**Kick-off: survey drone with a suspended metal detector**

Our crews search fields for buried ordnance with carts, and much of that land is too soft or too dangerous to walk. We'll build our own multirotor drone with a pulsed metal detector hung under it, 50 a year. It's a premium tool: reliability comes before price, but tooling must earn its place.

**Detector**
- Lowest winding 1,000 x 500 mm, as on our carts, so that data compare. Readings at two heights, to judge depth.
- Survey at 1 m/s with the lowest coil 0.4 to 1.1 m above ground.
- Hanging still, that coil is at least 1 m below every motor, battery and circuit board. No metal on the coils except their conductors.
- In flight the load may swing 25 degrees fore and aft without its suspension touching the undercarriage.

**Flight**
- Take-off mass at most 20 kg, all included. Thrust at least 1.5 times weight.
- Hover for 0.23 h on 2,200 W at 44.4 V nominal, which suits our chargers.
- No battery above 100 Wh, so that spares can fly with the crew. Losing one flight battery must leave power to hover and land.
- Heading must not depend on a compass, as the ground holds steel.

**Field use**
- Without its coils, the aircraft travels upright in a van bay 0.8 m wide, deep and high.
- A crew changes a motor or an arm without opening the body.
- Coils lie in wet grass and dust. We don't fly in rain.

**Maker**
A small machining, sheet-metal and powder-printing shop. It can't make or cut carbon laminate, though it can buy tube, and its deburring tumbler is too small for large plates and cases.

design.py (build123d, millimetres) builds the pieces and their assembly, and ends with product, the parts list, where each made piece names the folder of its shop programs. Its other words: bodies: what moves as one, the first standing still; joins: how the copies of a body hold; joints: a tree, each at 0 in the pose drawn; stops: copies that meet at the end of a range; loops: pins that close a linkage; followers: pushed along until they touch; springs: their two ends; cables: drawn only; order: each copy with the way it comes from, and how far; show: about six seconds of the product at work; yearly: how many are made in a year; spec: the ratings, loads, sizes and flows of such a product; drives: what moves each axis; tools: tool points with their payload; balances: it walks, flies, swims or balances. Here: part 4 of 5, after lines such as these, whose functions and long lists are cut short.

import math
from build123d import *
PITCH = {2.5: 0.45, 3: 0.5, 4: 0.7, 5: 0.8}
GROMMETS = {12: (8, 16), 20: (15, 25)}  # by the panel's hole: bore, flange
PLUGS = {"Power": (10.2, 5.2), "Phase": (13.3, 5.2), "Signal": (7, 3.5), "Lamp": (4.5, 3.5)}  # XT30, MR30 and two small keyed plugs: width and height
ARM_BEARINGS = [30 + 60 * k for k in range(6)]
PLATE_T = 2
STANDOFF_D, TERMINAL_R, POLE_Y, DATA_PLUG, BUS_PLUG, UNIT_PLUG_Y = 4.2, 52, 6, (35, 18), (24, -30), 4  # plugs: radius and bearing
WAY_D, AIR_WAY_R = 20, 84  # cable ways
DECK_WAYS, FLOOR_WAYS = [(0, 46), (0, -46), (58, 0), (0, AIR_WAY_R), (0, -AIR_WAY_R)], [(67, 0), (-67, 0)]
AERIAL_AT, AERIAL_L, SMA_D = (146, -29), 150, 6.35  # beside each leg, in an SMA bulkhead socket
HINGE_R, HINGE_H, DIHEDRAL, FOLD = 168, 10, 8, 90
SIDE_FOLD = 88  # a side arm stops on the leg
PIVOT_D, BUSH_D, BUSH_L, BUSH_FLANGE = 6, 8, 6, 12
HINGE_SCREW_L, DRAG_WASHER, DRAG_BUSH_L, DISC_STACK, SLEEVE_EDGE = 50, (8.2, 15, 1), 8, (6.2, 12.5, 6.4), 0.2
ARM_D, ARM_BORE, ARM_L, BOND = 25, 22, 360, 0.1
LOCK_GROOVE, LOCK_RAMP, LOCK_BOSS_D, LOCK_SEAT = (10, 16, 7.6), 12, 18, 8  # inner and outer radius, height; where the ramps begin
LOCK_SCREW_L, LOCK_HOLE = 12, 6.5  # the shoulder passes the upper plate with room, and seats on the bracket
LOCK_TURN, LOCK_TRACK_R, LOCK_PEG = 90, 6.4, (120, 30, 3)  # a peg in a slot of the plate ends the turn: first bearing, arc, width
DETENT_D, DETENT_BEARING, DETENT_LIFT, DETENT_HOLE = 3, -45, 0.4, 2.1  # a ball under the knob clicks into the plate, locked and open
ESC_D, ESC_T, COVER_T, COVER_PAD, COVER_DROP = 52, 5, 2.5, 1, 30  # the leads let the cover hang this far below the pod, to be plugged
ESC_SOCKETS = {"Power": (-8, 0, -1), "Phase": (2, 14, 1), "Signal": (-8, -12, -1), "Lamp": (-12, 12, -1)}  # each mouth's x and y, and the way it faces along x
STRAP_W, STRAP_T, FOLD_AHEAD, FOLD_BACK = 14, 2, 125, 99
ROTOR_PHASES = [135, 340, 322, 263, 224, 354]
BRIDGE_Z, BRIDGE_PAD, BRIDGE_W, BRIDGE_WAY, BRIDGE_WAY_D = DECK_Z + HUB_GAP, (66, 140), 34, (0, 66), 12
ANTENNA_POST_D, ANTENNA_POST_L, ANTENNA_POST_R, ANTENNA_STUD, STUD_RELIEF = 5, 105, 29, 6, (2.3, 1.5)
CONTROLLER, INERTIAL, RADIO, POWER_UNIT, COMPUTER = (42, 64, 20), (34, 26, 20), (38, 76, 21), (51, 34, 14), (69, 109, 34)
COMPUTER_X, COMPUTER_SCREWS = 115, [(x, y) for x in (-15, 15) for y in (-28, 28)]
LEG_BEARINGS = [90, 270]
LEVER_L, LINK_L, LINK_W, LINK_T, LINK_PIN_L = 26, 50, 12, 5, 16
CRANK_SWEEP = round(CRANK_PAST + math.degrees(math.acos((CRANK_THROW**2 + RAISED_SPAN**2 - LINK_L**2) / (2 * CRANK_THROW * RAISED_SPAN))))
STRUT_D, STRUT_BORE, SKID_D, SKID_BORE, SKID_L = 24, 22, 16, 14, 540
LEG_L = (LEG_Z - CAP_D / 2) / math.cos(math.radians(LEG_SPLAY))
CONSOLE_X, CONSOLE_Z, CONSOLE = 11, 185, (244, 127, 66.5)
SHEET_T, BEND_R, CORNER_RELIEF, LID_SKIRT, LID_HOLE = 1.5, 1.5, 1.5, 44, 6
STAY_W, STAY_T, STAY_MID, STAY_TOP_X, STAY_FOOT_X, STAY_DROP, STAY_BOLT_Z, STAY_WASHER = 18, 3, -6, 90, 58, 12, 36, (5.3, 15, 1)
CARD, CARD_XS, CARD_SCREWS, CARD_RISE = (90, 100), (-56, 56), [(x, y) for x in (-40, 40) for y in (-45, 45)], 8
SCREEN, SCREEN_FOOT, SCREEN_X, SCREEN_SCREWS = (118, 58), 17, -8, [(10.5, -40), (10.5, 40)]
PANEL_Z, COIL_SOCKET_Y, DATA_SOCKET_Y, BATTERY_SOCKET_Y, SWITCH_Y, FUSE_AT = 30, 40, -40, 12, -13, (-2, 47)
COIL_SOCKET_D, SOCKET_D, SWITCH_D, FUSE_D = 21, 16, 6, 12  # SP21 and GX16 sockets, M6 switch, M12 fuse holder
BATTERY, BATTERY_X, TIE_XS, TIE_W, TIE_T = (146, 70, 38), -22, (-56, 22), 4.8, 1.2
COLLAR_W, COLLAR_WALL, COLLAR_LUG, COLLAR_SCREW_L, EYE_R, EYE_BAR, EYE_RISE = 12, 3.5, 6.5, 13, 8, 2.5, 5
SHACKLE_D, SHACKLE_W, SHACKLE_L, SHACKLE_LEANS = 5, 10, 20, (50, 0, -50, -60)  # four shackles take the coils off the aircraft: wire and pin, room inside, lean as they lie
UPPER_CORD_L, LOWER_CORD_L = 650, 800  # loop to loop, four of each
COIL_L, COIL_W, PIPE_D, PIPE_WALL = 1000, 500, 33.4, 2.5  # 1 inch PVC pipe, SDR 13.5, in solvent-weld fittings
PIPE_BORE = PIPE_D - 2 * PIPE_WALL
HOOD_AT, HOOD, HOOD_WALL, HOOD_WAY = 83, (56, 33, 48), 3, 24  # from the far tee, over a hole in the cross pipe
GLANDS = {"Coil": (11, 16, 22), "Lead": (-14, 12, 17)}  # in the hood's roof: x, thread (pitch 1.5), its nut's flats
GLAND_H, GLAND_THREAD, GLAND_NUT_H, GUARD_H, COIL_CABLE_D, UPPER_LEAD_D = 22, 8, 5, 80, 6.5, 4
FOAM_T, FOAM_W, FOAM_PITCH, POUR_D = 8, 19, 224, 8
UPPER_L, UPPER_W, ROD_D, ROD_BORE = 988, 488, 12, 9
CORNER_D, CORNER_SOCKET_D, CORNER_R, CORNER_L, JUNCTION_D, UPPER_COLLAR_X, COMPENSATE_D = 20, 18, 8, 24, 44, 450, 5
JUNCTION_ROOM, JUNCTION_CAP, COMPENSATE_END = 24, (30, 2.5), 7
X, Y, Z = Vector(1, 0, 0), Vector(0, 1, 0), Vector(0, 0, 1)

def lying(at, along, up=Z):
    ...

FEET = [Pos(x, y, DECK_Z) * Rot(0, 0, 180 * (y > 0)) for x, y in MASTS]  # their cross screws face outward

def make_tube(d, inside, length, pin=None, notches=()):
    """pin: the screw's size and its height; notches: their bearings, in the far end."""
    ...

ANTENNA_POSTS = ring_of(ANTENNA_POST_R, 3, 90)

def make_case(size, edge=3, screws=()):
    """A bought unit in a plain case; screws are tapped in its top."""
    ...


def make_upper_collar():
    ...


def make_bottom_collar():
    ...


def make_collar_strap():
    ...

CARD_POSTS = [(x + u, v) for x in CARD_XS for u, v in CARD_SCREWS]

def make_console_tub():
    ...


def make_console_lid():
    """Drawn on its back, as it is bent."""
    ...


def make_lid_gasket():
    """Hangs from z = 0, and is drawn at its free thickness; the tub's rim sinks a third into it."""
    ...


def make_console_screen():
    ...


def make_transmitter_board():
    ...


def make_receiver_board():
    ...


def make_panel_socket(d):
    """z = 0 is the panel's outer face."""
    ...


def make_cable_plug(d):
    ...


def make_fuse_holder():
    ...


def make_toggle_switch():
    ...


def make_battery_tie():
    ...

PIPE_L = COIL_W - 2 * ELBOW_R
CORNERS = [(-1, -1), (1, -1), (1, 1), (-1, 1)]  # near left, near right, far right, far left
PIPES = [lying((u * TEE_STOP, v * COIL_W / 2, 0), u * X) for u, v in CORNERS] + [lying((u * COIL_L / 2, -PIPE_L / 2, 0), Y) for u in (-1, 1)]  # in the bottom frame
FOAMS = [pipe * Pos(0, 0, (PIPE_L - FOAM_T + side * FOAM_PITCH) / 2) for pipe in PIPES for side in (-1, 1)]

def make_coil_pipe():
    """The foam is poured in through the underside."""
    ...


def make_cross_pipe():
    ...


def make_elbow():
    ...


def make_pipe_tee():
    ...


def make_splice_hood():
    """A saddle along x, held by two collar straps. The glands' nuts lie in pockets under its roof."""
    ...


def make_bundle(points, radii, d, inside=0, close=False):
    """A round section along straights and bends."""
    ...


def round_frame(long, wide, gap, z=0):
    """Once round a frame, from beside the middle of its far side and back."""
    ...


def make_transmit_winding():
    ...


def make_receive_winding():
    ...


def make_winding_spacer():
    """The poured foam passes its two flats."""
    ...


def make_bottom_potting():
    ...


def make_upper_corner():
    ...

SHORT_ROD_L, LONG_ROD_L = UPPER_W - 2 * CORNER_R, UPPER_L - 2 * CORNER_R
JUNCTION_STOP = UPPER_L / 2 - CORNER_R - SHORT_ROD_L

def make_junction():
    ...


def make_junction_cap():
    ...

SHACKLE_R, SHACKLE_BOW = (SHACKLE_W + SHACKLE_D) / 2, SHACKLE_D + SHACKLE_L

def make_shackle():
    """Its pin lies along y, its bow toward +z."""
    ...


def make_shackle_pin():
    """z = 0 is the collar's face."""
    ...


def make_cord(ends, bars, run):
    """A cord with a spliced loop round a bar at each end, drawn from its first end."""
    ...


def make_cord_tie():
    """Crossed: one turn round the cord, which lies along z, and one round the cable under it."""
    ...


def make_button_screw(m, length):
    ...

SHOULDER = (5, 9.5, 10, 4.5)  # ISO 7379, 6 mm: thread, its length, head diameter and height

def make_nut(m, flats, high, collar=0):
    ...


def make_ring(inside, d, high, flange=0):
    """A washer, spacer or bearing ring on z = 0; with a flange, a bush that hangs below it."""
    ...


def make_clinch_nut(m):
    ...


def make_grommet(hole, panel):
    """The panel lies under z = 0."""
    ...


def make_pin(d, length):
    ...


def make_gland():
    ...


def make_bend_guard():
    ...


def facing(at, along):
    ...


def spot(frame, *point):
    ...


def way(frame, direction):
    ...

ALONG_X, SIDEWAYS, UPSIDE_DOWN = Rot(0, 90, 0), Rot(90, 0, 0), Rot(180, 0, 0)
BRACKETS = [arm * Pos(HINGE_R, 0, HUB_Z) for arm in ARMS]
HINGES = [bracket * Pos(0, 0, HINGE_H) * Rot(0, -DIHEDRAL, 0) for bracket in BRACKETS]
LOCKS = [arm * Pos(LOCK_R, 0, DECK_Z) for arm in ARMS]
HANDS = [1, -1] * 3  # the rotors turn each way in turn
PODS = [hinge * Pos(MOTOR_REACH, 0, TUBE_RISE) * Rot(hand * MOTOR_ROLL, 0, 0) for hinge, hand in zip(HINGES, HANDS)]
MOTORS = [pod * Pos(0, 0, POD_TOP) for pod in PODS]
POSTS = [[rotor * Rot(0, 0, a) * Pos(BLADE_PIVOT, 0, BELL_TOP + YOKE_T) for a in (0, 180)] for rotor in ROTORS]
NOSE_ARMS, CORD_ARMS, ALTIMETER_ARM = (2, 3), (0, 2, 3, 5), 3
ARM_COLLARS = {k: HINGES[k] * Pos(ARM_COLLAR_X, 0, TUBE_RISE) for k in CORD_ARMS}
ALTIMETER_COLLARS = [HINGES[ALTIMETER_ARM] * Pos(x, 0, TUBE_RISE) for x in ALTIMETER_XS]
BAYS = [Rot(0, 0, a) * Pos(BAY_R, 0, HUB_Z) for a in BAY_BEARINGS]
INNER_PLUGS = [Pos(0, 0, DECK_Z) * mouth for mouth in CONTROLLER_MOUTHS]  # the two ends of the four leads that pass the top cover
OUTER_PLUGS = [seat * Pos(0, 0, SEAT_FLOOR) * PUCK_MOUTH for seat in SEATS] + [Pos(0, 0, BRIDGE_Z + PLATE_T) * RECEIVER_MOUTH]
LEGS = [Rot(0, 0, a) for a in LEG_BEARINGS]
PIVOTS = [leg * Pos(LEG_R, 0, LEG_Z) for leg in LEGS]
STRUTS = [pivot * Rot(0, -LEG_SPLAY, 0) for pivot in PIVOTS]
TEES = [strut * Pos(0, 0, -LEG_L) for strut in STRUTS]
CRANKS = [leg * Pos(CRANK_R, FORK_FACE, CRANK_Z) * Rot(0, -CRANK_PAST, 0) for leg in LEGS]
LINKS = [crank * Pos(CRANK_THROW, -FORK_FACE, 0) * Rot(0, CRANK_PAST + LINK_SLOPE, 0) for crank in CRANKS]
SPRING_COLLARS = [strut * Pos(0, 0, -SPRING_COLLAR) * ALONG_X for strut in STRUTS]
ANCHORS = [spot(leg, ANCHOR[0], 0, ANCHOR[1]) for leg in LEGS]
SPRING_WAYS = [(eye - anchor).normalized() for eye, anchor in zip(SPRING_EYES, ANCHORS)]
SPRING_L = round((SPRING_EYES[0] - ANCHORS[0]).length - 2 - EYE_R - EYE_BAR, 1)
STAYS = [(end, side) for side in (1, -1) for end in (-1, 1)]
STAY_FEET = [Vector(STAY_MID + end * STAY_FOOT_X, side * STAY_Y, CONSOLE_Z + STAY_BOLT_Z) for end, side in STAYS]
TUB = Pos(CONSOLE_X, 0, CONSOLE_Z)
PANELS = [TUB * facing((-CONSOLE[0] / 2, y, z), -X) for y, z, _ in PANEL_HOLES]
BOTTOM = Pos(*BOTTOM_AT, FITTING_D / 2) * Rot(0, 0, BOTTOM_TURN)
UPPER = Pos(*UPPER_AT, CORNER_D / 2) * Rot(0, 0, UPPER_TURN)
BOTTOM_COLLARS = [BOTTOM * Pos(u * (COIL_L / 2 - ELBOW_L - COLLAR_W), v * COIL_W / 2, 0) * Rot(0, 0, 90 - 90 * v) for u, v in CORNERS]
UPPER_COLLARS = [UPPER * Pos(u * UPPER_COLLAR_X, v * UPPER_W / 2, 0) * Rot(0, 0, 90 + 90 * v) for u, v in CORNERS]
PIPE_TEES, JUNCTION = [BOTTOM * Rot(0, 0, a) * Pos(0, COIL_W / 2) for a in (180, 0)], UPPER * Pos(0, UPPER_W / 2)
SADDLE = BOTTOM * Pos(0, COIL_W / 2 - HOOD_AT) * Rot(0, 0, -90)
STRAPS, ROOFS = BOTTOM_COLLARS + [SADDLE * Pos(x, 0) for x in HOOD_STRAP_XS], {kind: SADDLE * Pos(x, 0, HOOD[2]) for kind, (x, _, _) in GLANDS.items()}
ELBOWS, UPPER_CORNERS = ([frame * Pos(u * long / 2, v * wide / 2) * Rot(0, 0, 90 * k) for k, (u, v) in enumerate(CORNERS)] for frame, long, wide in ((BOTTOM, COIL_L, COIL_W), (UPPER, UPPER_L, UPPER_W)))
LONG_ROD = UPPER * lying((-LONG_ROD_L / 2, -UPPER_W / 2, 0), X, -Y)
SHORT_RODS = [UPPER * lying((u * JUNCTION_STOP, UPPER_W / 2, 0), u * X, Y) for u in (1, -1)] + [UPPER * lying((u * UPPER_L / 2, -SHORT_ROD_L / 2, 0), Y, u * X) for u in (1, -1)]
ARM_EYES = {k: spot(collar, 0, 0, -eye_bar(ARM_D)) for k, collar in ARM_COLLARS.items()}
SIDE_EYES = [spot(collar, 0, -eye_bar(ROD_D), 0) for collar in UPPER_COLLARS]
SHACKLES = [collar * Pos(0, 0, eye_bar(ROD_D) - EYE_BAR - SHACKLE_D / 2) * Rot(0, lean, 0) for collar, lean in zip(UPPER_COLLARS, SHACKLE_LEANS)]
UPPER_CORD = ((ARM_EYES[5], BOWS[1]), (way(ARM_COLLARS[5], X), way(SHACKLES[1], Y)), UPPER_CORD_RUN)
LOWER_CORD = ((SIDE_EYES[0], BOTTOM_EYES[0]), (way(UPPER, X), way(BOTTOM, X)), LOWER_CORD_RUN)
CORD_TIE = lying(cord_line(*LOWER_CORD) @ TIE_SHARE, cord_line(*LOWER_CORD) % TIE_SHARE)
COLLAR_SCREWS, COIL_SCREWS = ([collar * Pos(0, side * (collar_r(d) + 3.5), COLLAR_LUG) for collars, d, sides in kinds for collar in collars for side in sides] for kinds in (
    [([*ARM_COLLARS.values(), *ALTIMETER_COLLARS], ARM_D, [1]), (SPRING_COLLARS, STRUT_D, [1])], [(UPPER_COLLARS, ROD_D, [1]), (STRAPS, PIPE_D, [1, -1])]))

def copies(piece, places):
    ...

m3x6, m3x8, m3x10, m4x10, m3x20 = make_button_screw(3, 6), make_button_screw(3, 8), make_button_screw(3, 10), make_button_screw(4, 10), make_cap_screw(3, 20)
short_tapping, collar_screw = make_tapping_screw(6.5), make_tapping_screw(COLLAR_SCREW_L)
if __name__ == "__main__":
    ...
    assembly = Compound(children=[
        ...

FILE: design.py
        *copies(make_ring(*STAY_WASHER), [facing(foot + side * Y * STAY_T, side * Y) for foot, (_, side) in zip(STAY_FEET, STAYS)]),  # Stay washer
        *copies(make_button_screw(5, 12), [facing(foot + side * Y * (STAY_T + STAY_WASHER[2]), side * Y) for foot, (_, side) in zip(STAY_FEET, STAYS)]),  # Stay screw
        *copies(make_clinch_nut(5), [facing(foot - side * Y * 2 * SHEET_T, -side * Y) for foot, (_, side) in zip(STAY_FEET, STAYS)]),  # Stay nut
        TUB * make_console_tub(),  # Console tub-1
        TUB * Pos(0, 0, CONSOLE[2] + SHEET_T) * UPSIDE_DOWN * make_console_lid(),  # Console lid-1
        TUB * Pos(0, 0, CONSOLE[2]) * make_lid_gasket(),  # Lid gasket-1
        TUB * Pos(SCREEN_X, 0, SHEET_T) * make_console_screen(),  # Console screen-1
        TUB * facing((SCREEN_X, 0, SHEET_T + PANEL_Z), -X) * make_grommet(WAY_D, SHEET_T),  # Screen grommet-1
        *copies(make_clinch_nut(3), [TUB * Pos(SCREEN_X + x, y, 2 * SHEET_T) for x, y in SCREEN_SCREWS]),  # Screen nut
        *copies(m3x6, [TUB * facing((SCREEN_X + x, y, 0), -Z) for x, y in SCREEN_SCREWS]),  # Screen screw
        *copies(make_ring(3, STANDOFF_D, CARD_RISE), [TUB * Pos(x, y) for x, y in CARD_POSTS]),  # Console standoff
        TUB * Pos(CARD_XS[0], 0, CARD_RISE) * make_transmitter_board(),  # Transmitter board-1
        TUB * Pos(CARD_XS[1], 0, CARD_RISE) * make_receiver_board(),  # Receiver board-1
        PANELS[0] * make_panel_socket(COIL_SOCKET_D),  # Coil socket-1
        PANELS[1] * make_panel_socket(SOCKET_D),  # Data socket-1
        PANELS[2] * make_panel_socket(SOCKET_D),  # Battery socket-1
        PANELS[0] * make_nut(COIL_SOCKET_D, 24, 2),  # Coil socket nut-1
        *copies(make_nut(SOCKET_D, 18, 2), PANELS[1:3]),  # Socket nut
        PANELS[0] * make_cable_plug(COIL_SOCKET_D),  # Coil plug-1
        PANELS[1] * make_cable_plug(SOCKET_D),  # Data plug-1
        PANELS[2] * make_cable_plug(SOCKET_D),  # Battery plug-1
        PANELS[3] * make_toggle_switch(),  # Power switch-1
        PANELS[3] * make_nut(SWITCH_D, 8, 2),  # Switch nut-1
        PANELS[4] * make_fuse_holder(),  # Fuse holder-1
        PANELS[4] * facing((0, 0, -SHEET_T), -Z) * make_nut(FUSE_D, 14, 3),  # Fuse nut-1
        TUB * Pos(BATTERY_X, 0, CONSOLE[2] + SHEET_T) * make_case(BATTERY, 6),  # Detector battery-1
        *copies(make_battery_tie(), [TUB * Pos(x, 0) for x in TIE_XS]),  # Battery tie
        *copies(make_upper_corner(), UPPER_CORNERS),  # Upper corner
        LONG_ROD * make_tube(ROD_D, ROD_BORE, LONG_ROD_L),  # Upper long tube-1
        *copies(make_tube(ROD_D, ROD_BORE, SHORT_ROD_L), SHORT_RODS),  # Upper short tube
        JUNCTION * make_junction(),  # Upper junction-1
        JUNCTION * Pos(0, 0, CORNER_D / 2 - JUNCTION_CAP[1]) * make_junction_cap(),  # Junction cap-1
        *copies(make_upper_collar(), UPPER_COLLARS),  # Upper collar
        *copies(make_shackle(), SHACKLES),  # Shackle
        *copies(make_shackle_pin(), [shackle * facing(-Y * (SHACKLE_R + SHACKLE_D / 2 + 0.2), -Y) for shackle in SHACKLES]),  # Shackle pin
        UPPER * make_bundle(round_frame(UPPER_L, UPPER_W, COMPENSATE_END), CORNER_R, COMPENSATE_D),  # Compensation winding-1
        UPPER * make_bundle(round_frame(UPPER_L, UPPER_W, JUNCTION_STOP), CORNER_R, ROD_BORE, COMPENSATE_D),  # Upper potting-1
        *copies(make_elbow(), ELBOWS),  # Elbow
        *copies(make_coil_pipe(), [BOTTOM * pipe for pipe in PIPES]),  # Coil pipe
        *copies(make_pin(POUR_D - BOND, PIPE_WALL), [BOTTOM * pipe * facing((0, -PIPE_BORE / 2, PIPE_L / 2), -Y) for pipe in PIPES]),  # Pour plug
        BOTTOM * lying((0, -PIPE_L / 2, 0), Y) * make_cross_pipe(),  # Cross pipe-1
        *copies(make_pipe_tee(), PIPE_TEES),  # Pipe tee
        SADDLE * make_splice_hood(),  # Splice hood-1
        ROOFS["Coil"] * make_bend_guard(),  # Coil gland-1
        ROOFS["Coil"] * Pos(0, 0, -HOOD_WALL - GLAND_NUT_H) * make_nut(*GLANDS["Coil"][1:], GLAND_NUT_H),  # Coil gland nut-1
        ROOFS["Lead"] * make_gland(),  # Lead gland-1
        ROOFS["Lead"] * Pos(0, 0, -HOOD_WALL - GLAND_NUT_H) * make_nut(*GLANDS["Lead"][1:], GLAND_NUT_H),  # Lead gland nut-1
        *copies(make_bottom_collar(), BOTTOM_COLLARS),  # Bottom collar
        *copies(make_collar_strap(), STRAPS),  # Collar strap
        *copies(collar_screw, COIL_SCREWS),  # Coil screw
        *copies(make_winding_spacer(), [BOTTOM * foam for foam in FOAMS]),  # Winding spacer
        BOTTOM * make_transmit_winding(),  # Transmit winding-1
        BOTTOM * make_receive_winding(),  # Receive winding-1
        BOTTOM * make_bottom_potting(),  # Bottom potting-1
        Pos(ARM_EYES[5]) * make_cord(*UPPER_CORD),  # Upper cord-1
        Pos(SIDE_EYES[0]) * make_cord(*LOWER_CORD),  # Lower cord-1
        CORD_TIE * make_cord_tie(),  # Cord tie-1
    ])


# ---- The product
def of(piece, k=0, each=1, after=0):
    """The names of the k-th set of copies of a piece."""
    return [f"{piece}-{after + k * each + i + 1}" for i in range(each)]


def one(piece, k=0):
    return f"{piece}-{k + 1}"


def made(piece, material, finish, folder=None):
    return {piece: {"folder": folder or piece.lower().replace(" ", "_"), "material": material, "finish": finish}}


def bought(piece, name, material=None, finish=None, grams=None, *threads):
    entry = {"bought": name, "material": material, "finish": finish, "grams": grams, "threads": list(threads)}
    return {piece: {key: value for key, value in entry.items() if value}}


def thread(male, d, start, end, pitch=None, x=0, y=0):
    return {"male": male, "d": d, "pitch": pitch or PITCH[d], "from": [x, y, start], "to": [x, y, end]}


def shoulder_screw(piece, length, grams):
    m, long = SHOULDER[:2]
    return bought(piece, f"shoulder screw {PIVOT_D} x {length}, M{m}, ISO 7379, 12.9", "alloy steel 12.9", "blackened steel", grams, thread(True, m, 0, -long))


def grommet(piece, hole, panel, grams):
    return bought(piece, f"rubber grommet for a {hole} mm hole, {hole} x {GROMMETS[hole][0]}, {panel} mm panel", "rubber", "black rubber", grams)


ALUMINIUM, SHEET, STAINLESS = "aluminium 6061-T6", "aluminium 5052-H32", "stainless steel 303"
ANODISED, BLACK, RED, WHITE, GOLD, CARBON = "#1a1a1c anodised", "#161618 plastic", "#d81e2c plastic", "#f2f3f5 plastic", "#8f7c4e anodised", "#232323 plastic"
MOTOR_KIT, SERVO = "frameless brushless outrunner motor 6015, 130 KV, 44.4 V 25 A, 1.1 N m lasting", "hobby servo standard 65 g, digital, 270 deg, 3.2 N m, with potentiometer"
CONNECTORS = {"Coil": ("SP21 sealed", COIL_SOCKET_D, 7, "500 V 15 A"), "Data": ("GX16", SOCKET_D, 4, "125 V 5 A"), "Battery": ("GX16", SOCKET_D, 2, "125 V 7 A")}  # no plug fits another's socket
# Every screw that goes into a tapped hole in metal is fitted with thread lock.
# Plastic bushes and rubber sleeves are oversize as sold, and are drawn as they sit in their holes
PIECES = {}
for entry in [
    *(made(p, ALUMINIUM, ANODISED) for p in ("Lower plate", "Upper plate", "Spacer", "Hinge bracket", "Arm root", "Mast foot", "Antenna bridge", "Antenna post", "Controller cover", "Motor base",
                                              "Motor bell", "Yoke strap", "Leg beam", "Leg bulkhead", "Leg head", "Crank", "Retract link", "Rail hanger")),
    *(made(p, "PA12", BLACK) for p in ("Top cover", "Puck seat", "Battery bay", "Pack shell", "Board carrier", "Pack face", "Motor mount", "Arm collar", "Altimeter collar", "Skid tee", "Rail clamp",
                                        "Upper junction", "Junction cap", "Upper collar", "Splice hood", "Bottom collar", "Collar strap")),
    *(made(p, "PA12", RED) for p in ("Arm lock", "Spring collar")),
    *(made(p, "PA6-GF30", "#4c525c plastic") for p in ("Propeller blade CCW", "Propeller blade CW")),
    *(made(p, SHEET, "#8f7c4e passivated aluminium") for p in ("Console tub", "Console lid")), made("Console stay", SHEET, GOLD),
    *(made(p, "PVC", WHITE) for p in ("Coil pipe", "Cross pipe")),
    *(made(p, "FR4", "green plastic") for p in ("Distribution board", "Pack board", "Transmitter board", "Receiver board")),
    made("Nose motor mount", "PA12", RED, "motor_mount"), made("Upper corner", "PA12", "#4a5058 plastic"), made("Propeller yoke", "aluminium 7075-T6", ANODISED),
    *(made(p, STAINLESS, "stainless steel") for p in ("Motor shaft", "Hinge sleeve")),
    made("Console screen", SHEET, "aluminium"), made("Winding spacer", "foam", "grey foam"), made("Leg spring", "stainless steel 304", "stainless steel"),
    *(bought(p, "ISO7380 M3x6") for p in ("Board screw", "Strut screw", "Screen screw", "Mount pin")),
    *(bought(p, "ISO7380 M3x8") for p in ("Spacer screw", "Computer screw", "Cover screw", "Antenna screw", "Foot screw", "Beam screw", "Hanger screw")),
    *(bought(p, "ISO7380 M3x10") for p in ("Yoke screw", "Strap screw", "Motor screw")),
    *(bought(p, "ISO7380 M4x10") for p in ("Bracket screw", "Shaft screw")),
    *(bought(p, "ISO4762 M3x20") for p in ("Mount screw", "Hanger clamp screw")),
    *(bought(p, "TAPPING 2.9x9.5") for p in ("Bay screw", "Pod screw", "Altimeter screw")),
    *(bought(p, "TAPPING 2.9x6.5") for p in ("Connector screw", "Pack screw")),
    *(bought(p, "BEARING 688") for p in ("Bearing outer ring", "Bearing inner ring")),
    *(bought(*pair) for pair in (("Collar screw", "TAPPING 2.9x13"), ("Crank screw", "ISO4762 M3x16"), ("Servo screw", "ISO4762 M3x18"), ("Rail clamp screw", "ISO4762 M4x30"), ("Stay screw", "ISO7380 M5x12"),
                                 ("Pivot nut", "ISO7040 M5"), ("Clamp nut", "ISO10511 M4"), ("Mount nut", "ISO10511 M3"), ("Mount insert", "INSERT M3x4"), ("Stay nut", "CLINCH M5"), ("Screen nut", "CLINCH M3"),
                                 ("Cover nut", "CLINCH M3"), ("Foot dowel", "ISO2338 2x6"), ("Bracket dowel", "ISO2338 3x8"), ("Mast screw", "ISO7380 M2.5x10"), ("Tube screw", "ISO7380 M2.5x4"),
                                 ("Bulkhead screw", "ISO7380 M3x14"),
                                 ("Hub standoff", "STANDOFF M3x10"), ("Console standoff", "STANDOFF M3x8"), ("Spring pin", "ISO2338 4x45"), ("Shaft washer", "ISO7089 M5"))),
    bought("Elbow", "PVC elbow 90 deg for 1 inch pipe, solvent-weld sockets, black", "PVC", BLACK, 100),
    bought("Pipe tee", "PVC tee for 1 inch pipe, solvent-weld sockets, black", "PVC", BLACK, 150),
    bought("Pour plug", "PVC blanking plug for an 8 mm hole, 2.5 long", "PVC", WHITE, 0.2),
    bought("Lead gland", "GLAND M12", "pa6", BLACK),
    bought("Coil gland", "nylon cable gland M16 x 1.5 with spiral bend guard, for 5 to 8 mm", "pa6", BLACK, 12, thread(True, GLANDS["Coil"][1], 0, -GLAND_THREAD, 1.5)),
    *(bought(f"{p} gland nut", f"nylon gland nut M{d} x 1.5", "pa6", BLACK, 1, thread(False, d, 0, GLAND_NUT_H, 1.5)) for p, (_, d, _) in GLANDS.items()),
    bought("Coil screw", f"plastic thread-forming screw 2.9 x {COLLAR_SCREW_L}, PA MXD6 with 50% glass fibre, black", "polyamide MXD6, glass-filled", BLACK, 0.2, thread(True, 2.9, 0, -COLLAR_SCREW_L, -1.1)),
    bought("Bottom potting", "two-part rigid polyurethane pouring foam, closed-cell, 70 kg/m3", "polyurethane foam", "#d9c58f plastic", 125),
    bought("Upper potting", "two-part polyurethane potting resin, thin-flowing", "polyurethane resin", "#d9c58f plastic", 135),
    shoulder_screw("Hinge screw", HINGE_SCREW_L, 14.8), shoulder_screw("Leg screw", 45, 13.7), shoulder_screw("Lock screw", LOCK_SCREW_L, 6.4), shoulder_screw("Link screw", LINK_PIN_L, 7.3),
    bought("Catch pin", "hardened dowel pin 5 m6 x 20, steel, ISO 8734", "hardened steel, 60 HRC", "ground steel", 3.1),
    bought("Crank stop", "hardened dowel pin 4 m6 x 16, steel, ISO 8734", "hardened steel, 60 HRC", "ground steel", 1.6),
    grommet("Hub grommet", WAY_D, PLATE_T, 2), grommet("Bridge grommet", BRIDGE_WAY_D, PLATE_T, 0.9), grommet("Screen grommet", WAY_D, SHEET_T, 1.9),
    bought("Pivot bush", "flanged plain bush 6 x 8 x 6, flange 12, plastic", "filled pa6 with solid lubricant", "dark grey plastic", 0.3),
    bought("Crank bush", "flanged plain bush 10 x 12 x 7, flange 18, plastic", "filled pa6 with solid lubricant", "dark grey plastic", 0.6),
    bought("Drag bush", "plain bush 6 x 8 x 8, plastic", "filled pa6 with solid lubricant", "dark grey plastic", 0.3),
    bought("Drag washer", "fibre friction washer 8.2 x 15 x 1", "phenolic laminate", "#5a3324 plastic", 0.2),
    bought("Detent ball", "acetal ball 3 mm", "acetal (POM)", WHITE, 0.02),
    bought("Friction washer", "wave spring washer 6.4 x 12 x 0.2, free height 1.4, 60 N/mm", "stainless spring steel", "stainless steel", 0.1),
    bought("Lock spring", "wave spring 6.6 x 10 x 0.2, four turns, free height 4.5, 8 N/mm", "stainless spring steel", "stainless steel", 0.3),
    bought("Hinge spring", "stack of eight disc springs DIN 2093 A, 12.5 x 6.2 x 0.7, free height 8, 375 N/mm", "stainless spring steel", "stainless steel", 4),
    bought("Screw sleeve", "flanged compression limiter for M3, 3.4 x 5 x 4.5, flange 8 x 1", "stainless steel", "stainless steel", 0.7),
    bought("Stay washer", "large or penny washer ISO7093 M5, 15 x 1, zinc steel", "mild steel", "zinc steel", 1.2),
    bought("Mount washer", "large or penny washer ISO7093 M3, 9 x 0.8, zinc steel", "mild steel", "zinc steel", 0.35),
    bought("Lid gasket", "closed-cell foam gasket 9 x 3, self-adhesive", "foam EPDM", "black foam", 3),
    *(bought(p, "outdoor cable tie 2.5 x 100, black nylon", "pa6", BLACK, 0.2) for p in ("Lead tie", "Cord tie")),
    bought("Shackle", "plastic D-shackle 5 mm, 10 x 20 inside, 0.3 kN", "pa6, glass-filled", BLACK, 2,
           {**thread(False, SHACKLE_D, 0, 0), "from": [0, SHACKLE_W / 2, 0], "to": [0, SHACKLE_W / 2 + SHACKLE_D, 0]}),
    bought("Shackle pin", "screw pin M5 of a 5 mm plastic D-shackle", "pa6, glass-filled", BLACK, 0.8, thread(True, SHACKLE_D, -SHACKLE_W - SHACKLE_D, -SHACKLE_W - 2 * SHACKLE_D - 0.4)),
    bought("Root grommet", "rubber sleeve 14 x 12, 11 long", "rubber EPDM", "black rubber", 0.5),
    bought("Bracket grommet", "rubber sleeve 26 x 24, 18 long", "rubber EPDM", "black rubber", 1),
    bought("Motor grommet", "rubber sleeve 10 x 8, 3.5 long", "rubber EPDM", "black rubber", 0.2),
    bought("Thrust washer", "PTFE washer 6.2 x 14 x 0.5", "PTFE", WHITE, 0.1),
    bought("Shaft shim", "shim ring 8 x 10 x 2.5", "stainless steel", "stainless steel", 0.5),  # picked at assembly, to leave the bell 0.03 of end play
    bought("Servo spacer", "aluminium spacer 3.2 x 6 x 10", "aluminium", "aluminium", 0.5),
    bought("Tee screw", "wing screw M4 x 25, plastic head", "steel and pa6", RED, 5.5, thread(True, 4, 0, -25)),
    bought("Skid cap", "rubber end cap for 16 mm tube", "rubber EPDM", "black rubber", 11),
    bought("Arm tube", "carbon fibre tube 25 x 22, 360 long, drilled and notched", "carbon fibre", CARBON, 62),
    bought("Leg strut", "carbon fibre tube 24 x 22, 439 long, drilled and notched", "carbon fibre", CARBON, 49),
    bought("Skid", "carbon fibre tube 16 x 14, 540 long", "carbon fibre", CARBON, 39),
    bought("Payload rail", "carbon fibre tube 12 x 10, 260 long", "carbon fibre", CARBON, 14),
    bought("Mast", "carbon fibre tube 6 x 4, 122 long, drilled and notched", "carbon fibre", CARBON, 3),
    bought("Upper long tube", "pultruded glass fibre tube 12 x 9, 972 long", "glass fibre", "#dfe4ea plastic", 91),
    bought("Upper short tube", "pultruded glass fibre tube 12 x 9, 472 long", "glass fibre", "#dfe4ea plastic", 44),
    bought("Motor stator", MOTOR_KIT, "copper on silicon steel", "copper", 180),
    bought("Motor magnet ring", MOTOR_KIT, "steel and neodymium", "nickel", 50),
    bought("Speed controller", "sinusoidal speed controller 52 V 40 A, sensorless rotor position sensing", "potted circuit board", BLACK, 55),
    bought("Power plug", "XT30 cable plug, 2 contacts, 30 A", "pa6 and brass", "#e8c020 plastic", 1),
    bought("Phase plug", "MR30 cable plug, 3 contacts, 30 A", "pa6 and brass", "#e8c020 plastic", 1.3),
    bought("Signal plug", "keyed cable plug 1.25 mm, 4 contacts, 1 A", "pa6 and brass", BLACK, 0.2),
    bought("Lamp plug", "keyed cable plug 1.25 mm, 2 contacts, 1 A", "pa6 and brass", WHITE, 0.1),
    bought("Arm lamp", "LED navigation lamp 5 V 0.5 W", "PC", WHITE, 1),
    bought("Servo case", SERVO, "pa6, glass-filled", BLACK, 63.8),
    bought("Servo output", SERVO, "brass", "brass", 1.2, thread(False, 3, 12.9, 4.9)),
    bought("Flight battery", "lithium polymer battery 6S 22.2 V 4.5 Ah with cell taps and thermistor, for a protection board", "lithium polymer cells", "grey plastic", 525),
    bought("Pack socket", "blade battery socket 60 V 60 A with two data contacts, flanged", "pa6 and brass", BLACK, 7),
    bought("Bay plug", "blade battery plug 60 V 60 A with two data pins and a guide post, flanged", "pa6 and brass", BLACK, 8),
    bought("Pack button", "silicone key cap 10 mm", "silicone rubber", "dark grey rubber", 0.3),
    bought("Light pipe", "four-way light pipe 5 x 3, 8 mm pitch", "PC", "clear", 0.6),
    bought("Radio aerial", "2.4 GHz whip aerial, SMA plug", "TPU and brass", BLACK, 12, thread(False, SMA_D, 0, 6, 0.706)),
    bought("Aerial socket", "SMA bulkhead socket on a coaxial lead", "brass", "brass", 3, thread(True, SMA_D, 0, -11, 0.706)),
    bought("Aerial nut", "SMA panel nut 1/4-36", "brass", "brass", 0.4, thread(False, SMA_D, 0, 1.6, 0.706)),
    bought("Power unit", "power unit 52 V in, 18 V 3 A, 7.4 V 8 A and 5 V 3 A out", "aluminium", "dark grey paint", 45),
    bought("Flight controller", "flight controller with inertial sensor and barometer, 18 V 5 W", "aluminium", "dark grey paint", 66),
    bought("Inertial sensor", "inertial measurement unit 5 V", "aluminium", "dark grey paint", 40),
    bought("Radio", "2.4 GHz control and video radio, 18 V 8 W", "ABS", "dark grey plastic", 70),
    bought("Onboard computer", "onboard computer 18 V 3 W, four serial ports", "ABS", BLACK, 200, *(thread(False, 3, COMPUTER[2], COMPUTER[2] - 7, x=x, y=y) for x, y in COMPUTER_SCREWS)),
    bought("Satellite puck", "GNSS receiver with compass 5 V", "ASA", WHITE, 40),
    bought("Heading antenna", "RTK GNSS antenna", "ASA", WHITE, 95, *(thread(False, 3, 0, ANTENNA_STUD + 1, x=x, y=y) for x, y in ANTENNA_POSTS)),
    bought("Heading receiver", "RTK GNSS receiver 18 V 5 W", "aluminium", "aluminium", 140),
    bought("Datalink", "datalink radio with whip aerial 5 V", "ABS", "#c9ccd2 plastic", 45),
    bought("Radar altimeter", "24 GHz radar altimeter 18 V 1.5 W", "ASA", "#2c3440 plastic", 95),
    bought("Detector battery", "LiFePO4 battery 12.8 V 7 Ah with protection board and thermistor", "lithium cells in a sealed case", "#121a28 plastic", 850),
    bought("Battery tie", "releasable cable tie 4.8 x 500, nylon", "pa6", BLACK, 3),
    *(bought(f"{p} socket", f"{kind} panel socket, {pins} pins, {rating}", "zinc alloy, nickel plated" if d == SOCKET_D else "pa6", "nickel" if d == SOCKET_D else BLACK, 12, thread(True, d, -SHEET_T, 10, 1))
      for p, (kind, d, pins, rating) in CONNECTORS.items()),
    *(bought(f"{p} plug", f"{kind} cable plug with boot, {pins} contacts, {rating}", "zinc alloy" if d == SOCKET_D else "pa6", BLACK, 28, thread(False, d, 3, 10, 1)) for p, (kind, d, pins, rating) in CONNECTORS.items()),
    bought("Socket nut", "panel nut M16 x 1", "brass, nickel plated", "nickel", 1.4, thread(False, SOCKET_D, 0, 2, 1)),
    bought("Coil socket nut", "panel nut M21 x 1", "pa6", BLACK, 0.4, thread(False, COIL_SOCKET_D, 0, 2, 1)),
    bought("Fuse holder", "sealed panel fuse holder M12 with fuse 5 x 20, 5 A slow", "pa6 and brass", BLACK, 7, thread(True, FUSE_D, 0, -10, 1)),
    bought("Fuse nut", "panel nut M12 x 1", "pa6", BLACK, 0.3, thread(False, FUSE_D, 0, 3, 1)),
    bought("Power switch", "toggle switch M6, on-off, 6 A 28 V, red lever", "brass and plastic", RED, 5, thread(True, 6, -SHEET_T, 7, 0.75)),
    bought("Switch nut", "panel nut M6 x 0.75", "brass, nickel plated", "nickel", 0.4, thread(False, 6, 0, 2, 0.75)),
    bought("Transmit winding", "litz cable of 28 enamelled copper cores 1.8 mm2, spliced in series, 0.85 ohm", "copper wire", "copper", 1420),
    bought("Receive winding", "cable of 40 enamelled copper cores 0.5 mm, spliced in series, padded, in a slit screen", "copper wire", "copper", 250),
    bought("Compensation winding", "cable of 40 enamelled copper cores 0.35 mm, spliced in series, padded, in a slit screen", "copper wire", "copper", 120),
    bought("Upper cord", f"braided polyester cord 6 mm, {UPPER_CORD_L} long, spliced loops", "polyester rope", "black fabric", 19),
    bought("Lower cord", f"braided polyester cord 6 mm, {LOWER_CORD_L} long, spliced loops", "polyester rope", "black fabric", 22),
]:
    PIECES.update(entry)

BODIES, JOINS, JOINTS, STOPS, LOOPS, DRIVES, SPRINGS, FOLLOWERS, ORDER = {"airframe": ["Lower plate-1"]}, [], [], [], [], [], [], [], []


def join(how, piece, *others):
    JOINS.extend([piece, other, how] for other in others)


def hinge(name, on, moves, frame, axis, **more):
    JOINTS.append({"name": name, "type": "hinge", "on": on, "moves": moves, "at": frame.position, "axis": way(frame, axis), **more})


def put(names, source=None, travel=60):
    step = {"put": [names] if isinstance(names, str) else names}
    return step if source is None else {**step, "from": source, "travel": travel}


def group(name, steps, source, travel):
    """Builds the steps aside, then brings them in as one."""
    return [{"group": name, "steps": steps}, put("@" + name, source, travel)]


def collar_steps(piece, k, frame, screw, source, travel):
    return [put(one(piece, k), source, travel), put(one("Collar screw", screw), way(frame, Z))]


# Lower plate, legs and rails
FLOOR_GROMMETS, DECK_GROMMETS, FORE = of("Hub grommet", 0, len(FLOOR_WAYS), len(DECK_WAYS)), of("Hub grommet", 0, len(DECK_WAYS)), way(LEGS[0], Y)
ORDER += [put("Lower plate-1"), put(of("Hub standoff", 0, 3), -Z), put(FLOOR_GROMMETS + of("Aerial socket", 0, 2), Z), put(of("Aerial nut", 0, 2), -Z)]
for k in range(6):
    join("press", one("Hinge bracket", k), *of("Bracket dowel", k, 2))
    ORDER += group(f"bracket {k + 1}", [put(one("Hinge bracket", k)), put(of("Bracket dowel", k, 2), -Z)], Z, 60)
ORDER += [put(of("Spacer", 0, 6), Z), put(of("Spacer screw", 0, 6) + of("Bracket screw", 0, 12), -Z)]
join("press", "Lower plate-1", *of("Hub standoff", 0, 3))
join("snap", "Lower plate-1", *FLOOR_GROMMETS)
join("tie", "Lower plate-1", *of("Lead tie", 0, 6))
BEAM_PINS = [[one("Spring pin", j), one("Crank stop", j), one("Crank bush", 2 * j), one("Crank bush", 3 - 2 * j)] for j in range(2)]
ORDER += group("retract unit", [
    put("Leg beam-1"), put(BEAM_PINS[0], FORE), put(of("Crank", 0, 2), FORE), *group("second beam", [put("Leg beam-2"), put(BEAM_PINS[1], -FORE)], FORE, 50),
    *(step for j, out in enumerate((-FORE, FORE)) for step in (
        put(of("Servo spacer", j, 4), out), put([one("Servo case", j), one("Servo output", j)], out), put(of("Servo screw", j, 4), out), put(one("Crank screw", j), -out)))], -Z, 60)
ORDER += [put(of("Beam screw", 0, 8) + of("Leg bulkhead", 0, 2), Z), put(of("Bulkhead screw", 0, 4), Z)]
for j, side in enumerate(("right", "left")):
    leg, pivot, strut, tee = LEGS[j], PIVOTS[j], STRUTS[j], TEES[j]
    fore, down, out = way(leg, Y), way(strut, -Z), way(strut, X)
    head, tube, bushes, (crank_pin, lever_pin) = one("Leg head", j), one("Leg strut", j), of("Pivot bush", j, 2), of("Link screw", j, 2)
    BODIES[f"{side} crank"] = [one(p, j) for p in ("Crank", "Crank screw", "Servo output")] + [crank_pin]
    BODIES[f"{side} link"] = [one("Retract link", j)]
    BODIES[f"{side} leg"] = [head, tube, lever_pin, one("Strut screw", j), one("Collar screw", 6 + j), *bushes, *of("Skid cap", j, 2), *(one(p, j) for p in ("Spring collar", "Skid tee", "Tee screw", "Clamp nut", "Skid"))]
    hinge(f"{side} retract", "airframe", f"{side} crank", CRANKS[j], Y, range=[0, CRANK_SWEEP], lifted=True)
    hinge(f"{side} link", f"{side} crank", f"{side} link", LINKS[j], Y)
    hinge(f"{side} leg", "airframe", f"{side} leg", pivot, -Y)
    LOOPS.append({"between": [f"{side} link", f"{side} leg"], "at": spot(LINKS[j], LINK_L, 0, 0), "axis": fore})
    STOPS.append({"joint": f"{side} retract", "at": 0, "between": [one("Crank", j), one("Crank stop", j)]})
    DRIVES.append({"joint": f"{side} retract", "by": [one("Servo case", j), one("Servo output", j)], "rated": 1.1, "peak": 3.2, "speed": 60})
    SPRINGS.append({"copy": one("Leg spring", j), "from": ["airframe", ANCHORS[j] + SPRING_WAYS[j] * 2], "to": [f"{side} leg", ANCHORS[j] + SPRING_WAYS[j] * (2 + SPRING_L)]})
    join("press", head, *bushes)
    join("press", one("Leg beam", j), *BEAM_PINS[j])
    join("glue", tube, head)
    join("clamp", tube, one("Skid tee", j), one("Spring collar", j))
    join("glue", one("Skid", j), one("Skid tee", j), *of("Skid cap", j, 2))
    ORDER += group(f"{side} leg", [
        put(head), put(bushes[0], fore), put(bushes[1], -fore), put(one("Retract link", j), Z), put(lever_pin, -fore), put(tube, down), put(one("Strut screw", j), -out),
        *collar_steps("Spring collar", j, SPRING_COLLARS[j], 6 + j, down, LEG_L), put(one("Skid tee", j), down), put(one("Clamp nut", j), -out), put(one("Tee screw", j), out),
        put(one("Skid", j), fore, SKID_L), put(one("Skid cap", 2 * j), fore), put(one("Skid cap", 2 * j + 1), -fore)], -Z, 80)
    ORDER += [put(one("Leg screw", j), fore, 70), put(one("Pivot nut", 6 + j), -fore, 20), put(crank_pin, fore, 45), put(one("Leg spring", j), out)]
for j in range(2):
    rail, hangers, clamps = one("Payload rail", j), of("Rail hanger", j, 2), of("Rail clamp", j, 2)
    join("clamp", rail, *hangers, *clamps)
    ORDER += group(f"rail {j + 1}", [put(rail), put(clamps[0], -X), put(clamps[1], X, 80), put(hangers[0], -X), put(hangers[1], X), put(of("Hanger clamp screw", j, 2), Y)], -Z, 60)
ORDER += [put(of("Hanger screw", 0, 8), Z), put("Onboard computer-1", X, 120), put(of("Computer screw", 0, 4), Z), put("Distribution board-1", Z), put(of("Board screw", 0, 3), Z)]

# Arms, motors and propellers
MOUNTS = ["Motor mount-1", "Motor mount-2", "Nose motor mount-1", "Nose motor mount-2", "Motor mount-3", "Motor mount-4"]
CORD_ASIDE = {"upper swing.tilt": 31, "upper swing.lean": 42, "upper swing.turn": -12, "upper level.lean": 30}
PROPELLER_STEPS, LOCK_STEPS = [], []

for k, (bracket, arm, pod, mount) in enumerate(zip(BRACKETS, HINGES, PODS, MOUNTS)):
    n, along, across, up = k + 1, way(arm, X), way(arm, Y), way(pod, Z)
    root, tube, base, bell, shaft, cover = (one(p, k) for p in ("Arm root", "Arm tube", "Motor base", "Motor bell", "Motor shaft", "Controller cover"))
    bushes, washers, outers, inners, pins = of("Drag bush", k, 2), of("Drag washer", k, 2), of("Bearing outer ring", k, 2), of("Bearing inner ring", k, 2), of("Tube screw", k, 2)
    blades = of("Propeller blade CCW" if HANDS[k] > 0 else "Propeller blade CW", k // 2, 2)
    collars = [("Altimeter collar", i, ALTIMETER_COLLARS[i], 4 + i) for i in range(2) if k == ALTIMETER_ARM] + [("Arm collar", i, ARM_COLLARS[k], i) for i, c in enumerate(CORD_ARMS) if c == k]
    altimeter = ["Radar altimeter-1", *of("Altimeter screw", 0, 4)] * (k == ALTIMETER_ARM)
    plugs = {kind: one(f"{kind} plug", k) for kind in PLUGS}
    BODIES[f"arm {n}"] = [root, tube, mount, base, cover, *bushes, *washers, *outers, *pins, *altimeter, *plugs.values(), *of("Mount washer", k, 4),
                          *(one(p, k) for p in ("Catch pin", "Root grommet", "Mount insert", "Mount pin", "Motor grommet", "Arm lamp", "Speed controller", "Motor stator")),
                          *of("Mount screw", k, 2), *of("Mount nut", k, 2), *of("Pod screw", k, 3), *of("Screw sleeve", k, 4), *of("Motor screw", k, 4), *(name for p, i, _, s in collars for name in (one(p, i), one("Collar screw", s)))]
    BODIES[f"lock {n}"] = [one("Arm lock", k), one("Detent ball", k)]
    BODIES[f"rotor {n}"] = [bell, shaft, *inners, *(one(p, k) for p in ("Motor magnet ring", "Shaft shim", "Shaft washer", "Shaft screw", "Propeller yoke", "Yoke strap")),
                            *(name for p in ("Yoke screw", "Thrust washer", "Friction washer", "Strap screw") for name in of(p, k, 2))]
    beside_leg = ARM_BEARINGS[k] in LEG_BEARINGS
    fold = SIDE_FOLD if beside_leg else FOLD
    first = {f"lock {n}.turn": LOCK_TURN, f"rotor {n}": HANDS[k] * (90 - ROTOR_PHASES[k]) % 180, **(CORD_ASIDE if n == 6 else {})}  # unlocked, with the blades across the arm
    hinge(f"lock {n}", "airframe", f"lock {n}", LOCKS[k], Z, type="turn-slide", range={"slide": [0, DETENT_LIFT], "turn": [0, LOCK_TURN]}, holds_by=[one("Detent ball", k), "Upper plate-1"])
    FOLLOWERS.append({"joint": f"lock {n}.slide", "between": [one("Detent ball", k), "Upper plate-1"], "toward": -1})
    SPRINGS.append({"copy": one("Lock spring", k), "from": [f"lock {n}", spot(LOCKS[k], 0, 0, LOCK_SEAT)], "to": ["airframe", spot(LOCKS[k], 0, 0, LOCK_SCREW_L - PLATE_T)]})
    STOPS += [{"joint": f"lock {n}.turn", "at": at, "between": [one("Arm lock", k), "Upper plate-1"]} for at in (0, LOCK_TURN)]
    join("press", one("Arm lock", k), one("Detent ball", k))
    hinge(f"arm {n}", "airframe", f"arm {n}", arm, Y, range=[0, fold], after=first, **{"lifted": True} if n == 6 else {}, holds_by=[one("Arm lock", k), one("Catch pin", k)])
    hinge(f"rotor {n}", f"arm {n}", f"rotor {n}", MOTORS[k], Z * HANDS[k])
    STOPS += [{"joint": f"arm {n}", "at": 0, "between": [root, one("Hinge bracket", k)]},
              {"joint": f"arm {n}", "at": fold, "between": [cover, one("Leg strut", LEG_BEARINGS.index(ARM_BEARINGS[k]))] if beside_leg else [root, "Lower plate-1"]}]
    DRIVES.append({"joint": f"rotor {n}", "by": [one("Motor stator", k), one("Motor magnet ring", k)], "rated": 1.1, "peak": 1.8, "speed": 4900 * 6})
    for i, (blade, letter) in enumerate(zip(blades, "ab")):
        BODIES[f"blade {n}{letter}"] = [blade]
        hinge(f"blade {n}{letter}", f"rotor {n}", f"blade {n}{letter}", POSTS[k][i], Z * HANDS[k], range=[-FOLD_BACK, FOLD_AHEAD], holds_by=[one("Friction washer", 2 * k + i), blade])
    join("press", root, *bushes, one("Catch pin", k), one("Root grommet", k))
    join("press", one("Hinge bracket", k), one("Bracket grommet", k))
    join("glue", tube, root)
    join("clamp", tube, mount, *(one(p, i) for p, i, _, _ in collars))
    join("glue", mount, one("Arm lamp", k))
    join("press", mount, one("Mount insert", k))  # set hot
    join("press", one("Speed controller", k), *plugs.values())
    join("glue", cover, one("Speed controller", k))
    join("press", base, *outers, one("Motor grommet", k))
    join("glue", base, one("Motor stator", k))
    join("glue", bell, one("Motor magnet ring", k))
    join("press", shaft, bell, *inners)
    join("glue", shaft, one("Shaft screw", k))  # thread lock
    # No press goes through the balls: a sleeve in the base's empty lower seat backs the upper bearing's inner ring while the shaft goes in.
    # The lower bearing follows under a flat ram on both rings, with the shaft's head on the anvil and the base held by its rim
    motor = [put(base), put(one("Motor grommet", k), up), put([outers[1], inners[1]], up), put(one("Motor stator", k), up),
             *group(f"bell {n}", [put(bell), put(shaft, up), put(one("Motor magnet ring", k), -up), put(one("Shaft shim", k), -up)], up, 60),
             put([outers[0], inners[0]], -up), put(one("Shaft washer", k), -up), put(one("Shaft screw", k), -up)]
    ORDER += [put(one("Bracket grommet", k), way(bracket, X), 40), put(one("Hinge sleeve", k), -across, 10)]
    ORDER += group(f"arm {n}", [
        put(root), put(bushes[0], across), put(bushes[1], -across), put(washers[0], across), put(washers[1], -across), put(one("Catch pin", k), Z), put(one("Root grommet", k), along),
        put(tube, along), put(pins[0], across), put(pins[1], -across),
        *(step for p, i, frame, s in collars for step in collar_steps(p, i, frame, s, along, ARM_L)), *(put(names, way(arm, -Z)) for names in (altimeter[:1], altimeter[1:]) if names),
        *group(f"mount {n}", [put(mount), put(one("Mount insert", k), up)], along, 60), put(one("Mount pin", k), up),
        put(of("Mount washer", 2 * k, 2), way(pod, Y)), put(of("Mount screw", k, 2), way(pod, Y)), put(of("Mount washer", 2 * k + 1, 2), way(pod, -Y)), put(of("Mount nut", k, 2), way(pod, -Y)),
        put(one("Arm lamp", k), along), put(of("Screw sleeve", k, 4), -up), *group(f"motor {n}", motor, up, 60), put(of("Motor screw", k, 4), -up)], way(bracket, X), 60)
    ORDER += group(f"pivot {n}", [put(one("Hinge screw", k)), put(one("Hinge spring", k), -across)], across, 65)
    ORDER.append(put(one("Pivot nut", k), -across, 20))
    # The arm's leads are pushed through from the hub, and all four plugs go in while the cover hangs below the pod
    ORDER += group(f"controller {n}", [put(cover), put(one("Speed controller", k), up), *(put(plugs[kind], along * out, 8) for kind, (_, _, out) in ESC_SOCKETS.items())], -up, COVER_DROP)
    ORDER.append(put(of("Pod screw", k, 3), -up))
    LOCK_STEPS += group(f"lock {n}", [put(one("Arm lock", k)), put(one("Detent ball", k), -Z)], Z, 60)
    PROPELLER_STEPS += [put(names, up) for names in (one("Propeller yoke", k), of("Yoke screw", k, 2), of("Thrust washer", k, 2), blades, of("Friction washer", k, 2), one("Yoke strap", k), of("Strap screw", k, 2))]

# Bays, upper plate, cover and antennas
ORDER.append({"put": of("Lead tie", 0, 6), "in_place": "tied"})
PACK_STEPS = []
for k, bay in enumerate(BAYS):
    out, shell, face, inlays = way(bay, X), one("Pack shell", k), one("Pack face", k), [one("Pack button", k), one("Light pipe", k)]
    join("glue", shell, one("Flight battery", k), one("Board carrier", k))
    join("glue", face, one("Board carrier", k), *inlays)
    join("snap", shell, one("Battery bay", k))
    ORDER += group(f"bay {k + 1}", [put(one("Battery bay", k)), put(one("Bay plug", k), out, 130), put(of("Connector screw", k, 2), out, 130)], Z, 70)
    PACK_STEPS += group(f"pack {k + 1}", [
        put(shell), put(one("Pack socket", k), -out), put(of("Connector screw", k, 2, 12), -out), put(one("Flight battery", k), out, 110), put(one("Board carrier", k), out, 20),
        put(one("Pack board", k), out, 20), put(of("Pack screw", k, 2), out, 20),  # the leads' long ends stand through the board, and are soldered and cropped on its open side
        *group(f"pack face {k + 1}", [put(face), put(inlays, -out)], out, 30)], out, 140)
AVIONICS = ["Flight controller-1", "Radio-1", *of("Inertial sensor", 0, 2)]
join("press", "Upper plate-1", *of("Cover nut", 0, 6))
join("snap", "Upper plate-1", *DECK_GROMMETS)
join("snap", "Antenna bridge-1", "Bridge grommet-1")
join("glue", "Upper plate-1", "Power unit-1", *AVIONICS)  # on foam tape
join("glue", "Heading receiver-1", "Antenna bridge-1", "Datalink-1")
ORDER += group("upper plate", [
    put("Upper plate-1"), put([*of("Cover nut", 0, 6), "Power unit-1"], -Z), put(DECK_GROMMETS, Z), put(AVIONICS, Z), put(of("Spacer", 0, 4, 6), Z), put(of("Spacer screw", 0, 4, 12), -Z),
    *(step for k in range(3) for step in group(f"mast foot {k + 1}", [put(one("Mast foot", k)), put(one("Foot dowel", k), -Z)], Z, 30)), put(of("Foot screw", 0, 3), -Z)], Z, 60)
ORDER += [put(of("Bracket screw", 1, 12) + of("Spacer screw", 1, 6) + of("Bay screw", 0, 12) + of("Beam screw", 2, 4), Z), *LOCK_STEPS]
# Four loose leads are plugged into the open flight controller, and their free ends are led out through the cover's holes as it goes on
ORDER += [put(name, way(plug, Z), 8) for name, plug in zip(of("Signal plug", 0, 4, 6), INNER_PLUGS)]
ORDER += [put(names, Z) for names in (of("Lock spring", 0, 6), of("Lock screw", 0, 6), "Top cover-1", of("Cover screw", 0, 6))]
ORDER += group("antenna bridge", [put(of("Heading antenna", 0, 2)), put(of("Antenna post", 0, 6), -Z), put("Antenna bridge-1", -Z), put(of("Antenna screw", 0, 6), -Z), put("Bridge grommet-1", -Z)], Z, 60)
ORDER += [put(names, Z) for names in (of("Spacer screw", 0, 4, 16), "Heading receiver-1", "Datalink-1", of("Mast", 0, 3), of("Puck seat", 0, 3), of("Satellite puck", 0, 3))]
ORDER += [*(put(one("Mast screw", k), way(foot, -Y), 15) for k, foot in enumerate(FEET)), put(of("Radio aerial", 0, 2), -Z, 20)]
ORDER += [put(name, way(plug, Z), 8) for name, plug in zip(of("Signal plug", 1, 4, 6), OUTER_PLUGS)]
join("press", "Flight controller-1", *of("Signal plug", 0, 4, 6))
for unit, plug in zip([*of("Satellite puck", 0, 3), "Heading receiver-1"], of("Signal plug", 1, 4, 6)):
    join("press", unit, plug)
for k in range(3):
    join("press", one("Mast foot", k), one("Foot dowel", k))
    join("glue", one("Puck seat", k), one("Mast", k), one("Satellite puck", k))

# Console
join("press", "Console tub-1", *of("Console standoff", 0, 8), *of("Stay nut", 0, 4))
join("press", "Console screen-1", *of("Screen nut", 0, 2))
join("snap", "Console screen-1", "Screen grommet-1")
join("glue", "Console lid-1", "Lid gasket-1")
for tie in of("Battery tie", 0, 2):
    join("tie", tie, "Console tub-1", "Detector battery-1")
ORDER += [put(of("Console stay", 0, 2), -Y, 20), put(of("Console stay", 1, 2), Y, 20), put(of("Rail clamp screw", 0, 2), Y, 40), put(of("Rail clamp screw", 1, 2), -Y, 40),
          put(of("Clamp nut", 1, 2), -Y, 12), put(of("Clamp nut", 2, 2), Y, 12)]
ORDER += group("console", [
    put("Console tub-1"), put(of("Console standoff", 0, 8), -Z), put(of("Stay nut", 0, 2), -Y, 20), put(of("Stay nut", 1, 2), Y, 20),
    put([*(f"{p} socket-1" for p in CONNECTORS), "Power switch-1"], X, 40), put([*of("Socket nut", 0, 2), "Coil socket nut-1", "Switch nut-1"], -X),
    *group("screen", [put("Console screen-1"), put(of("Screen nut", 0, 2), Z), put("Screen grommet-1", X)], Z, 80), put(of("Screen screw", 0, 2), -Z),
    put(["Transmitter board-1", "Receiver board-1"], Z, 80), put(of("Board screw", 0, 8, 3), Z, 80), put("Fuse holder-1", -X), put("Fuse nut-1", X, 40),
    *group("lid", [put("Console lid-1"), put("Lid gasket-1", -Z)], Z, 60), put("Detector battery-1", Z),
    {"put": of("Battery tie", 0, 2), "in_place": "tied"}], -Z, 120)
ORDER += [put(of(p, k, 2), out, 30) for p in ("Stay washer", "Stay screw") for k, out in enumerate((Y, -Y))] + [put([f"{p} plug-1" for p in CONNECTORS], -X)]

# Coils and cords
RODS = ["Upper long tube-1", *of("Upper short tube", 0, 4)]  # near, far right, far left, right, left
UPPER_FITTINGS, BOTTOM_FITTINGS = [*of("Upper corner", 0, 4), "Upper junction-1"], [*of("Elbow", 0, 4), *of("Pipe tee", 0, 2)]
WINDINGS, GLAND_PAIRS = ["Transmit winding-1", "Receive winding-1"], [[f"{p} gland{nut}-1" for p in GLANDS] for nut in (" nut", "")]
BODIES["upper coil"] = [*RODS, *UPPER_FITTINGS, "Junction cap-1", "Compensation winding-1", "Upper potting-1", *of("Upper collar", 0, 4), *of("Coil screw", 0, 4)]
BODIES["bottom coil"] = ["Cross pipe-1", "Splice hood-1", "Bottom potting-1", *BOTTOM_FITTINGS, *WINDINGS, *GLAND_PAIRS[0], *GLAND_PAIRS[1], *of("Bottom collar", 0, 4), *of("Winding spacer", 0, 12),
                         *of("Coil screw", 0, 12, 4), *(name for p in ("Coil pipe", "Pour plug", "Collar strap") for name in of(p, 0, 6))]
BODIES["upper cord"], BODIES["lower cord"] = ["Upper cord-1"], ["Lower cord-1", "Cord tie-1"]
ROD_ENDS, PIPE_ENDS = [(0, 1), (2, 4), (3, 4), (1, 2), (0, 3)], [(0, 4), (1, 4), (2, 5), (3, 5), (0, 3), (1, 2)]  # the fittings at each tube's ends
PIPE_STEPS, SHACKLE_STEPS = [], []
for rod, ends in zip(RODS, ROD_ENDS):
    join("glue", rod, "Upper potting-1", *(UPPER_FITTINGS[k] for k in ends))
    join("clamp", rod, *(one("Upper collar", k) for k in ends if k < 4 and rod in RODS[:3]))
for k, ends in enumerate(PIPE_ENDS):
    pipe, spacers, along = one("Coil pipe", k), of("Winding spacer", k, 2), way(BOTTOM * PIPES[k], Z)
    join("glue", pipe, "Bottom potting-1", one("Pour plug", k), *spacers, *(BOTTOM_FITTINGS[i] for i in ends))
    PIPE_STEPS.append(group(f"pipe {k + 1}", [put(pipe), put(spacers[0], -along, PIPE_L / 3), put(spacers[1], along, PIPE_L / 3)], along, 40))
for k in range(4):
    join("clamp", one("Coil pipe", k), one("Bottom collar", k), one("Collar strap", k))
    BODIES[f"shackle {k + 1}"] = [one("Shackle", k), one("Shackle pin", k)]
    SHACKLE_STEPS += [put(one("Shackle", k), way(SHACKLES[k], Z), 30), put(one("Shackle pin", k), way(SHACKLES[k], -Y), 30)]
join("glue", "Upper potting-1", "Compensation winding-1")
join("glue", "Upper junction-1", "Junction cap-1")
join("glue", "Bottom potting-1", *WINDINGS)
join("glue", "Cross pipe-1", "Splice hood-1", *BOTTOM_FITTINGS[4:])  # the hood is bedded in sealant
join("clamp", "Cross pipe-1", "Splice hood-1", *of("Collar strap", 2, 2))
join("tie", "Cord tie-1", "Lower cord-1")


def rod_end(k):
    """A collar and a corner go on to a side of the upper frame."""
    out = way(UPPER, X) * CORNERS[k][0]
    return [put(one("Upper collar", k), out, 80), put(UPPER_FITTINGS[k], out, 30)]


def pipe_side(tee, *corners):
    return [put(tee), *(step for k in corners for step in (*PIPE_STEPS[k], put(BOTTOM_FITTINGS[k], way(BOTTOM, X) * CORNERS[k][0], 40)))]


# Tubes, spacers and fittings are strung loosely on their limp windings, and only then pushed home and bonded. The cores are spliced and tested before the potting is poured.
ORDER += group("upper coil", [
    *group("near tube", [put(RODS[0]), *rod_end(0), *rod_end(1)], Z, 60), put(RODS[3:], way(UPPER, Y), 30),
    *group("far tubes", [put("Upper junction-1"), put(RODS[1], way(UPPER, X), 30), put(RODS[2], way(UPPER, -X), 30), *rod_end(2), *rod_end(3)], way(UPPER, Y), 30),
    {"put": ["Compensation winding-1"], "in_place": "threaded"}, {"put": ["Upper potting-1"], "in_place": "poured"},
    put(["Junction cap-1", *of("Coil screw", 0, 4)], Z)], -Z, 60)
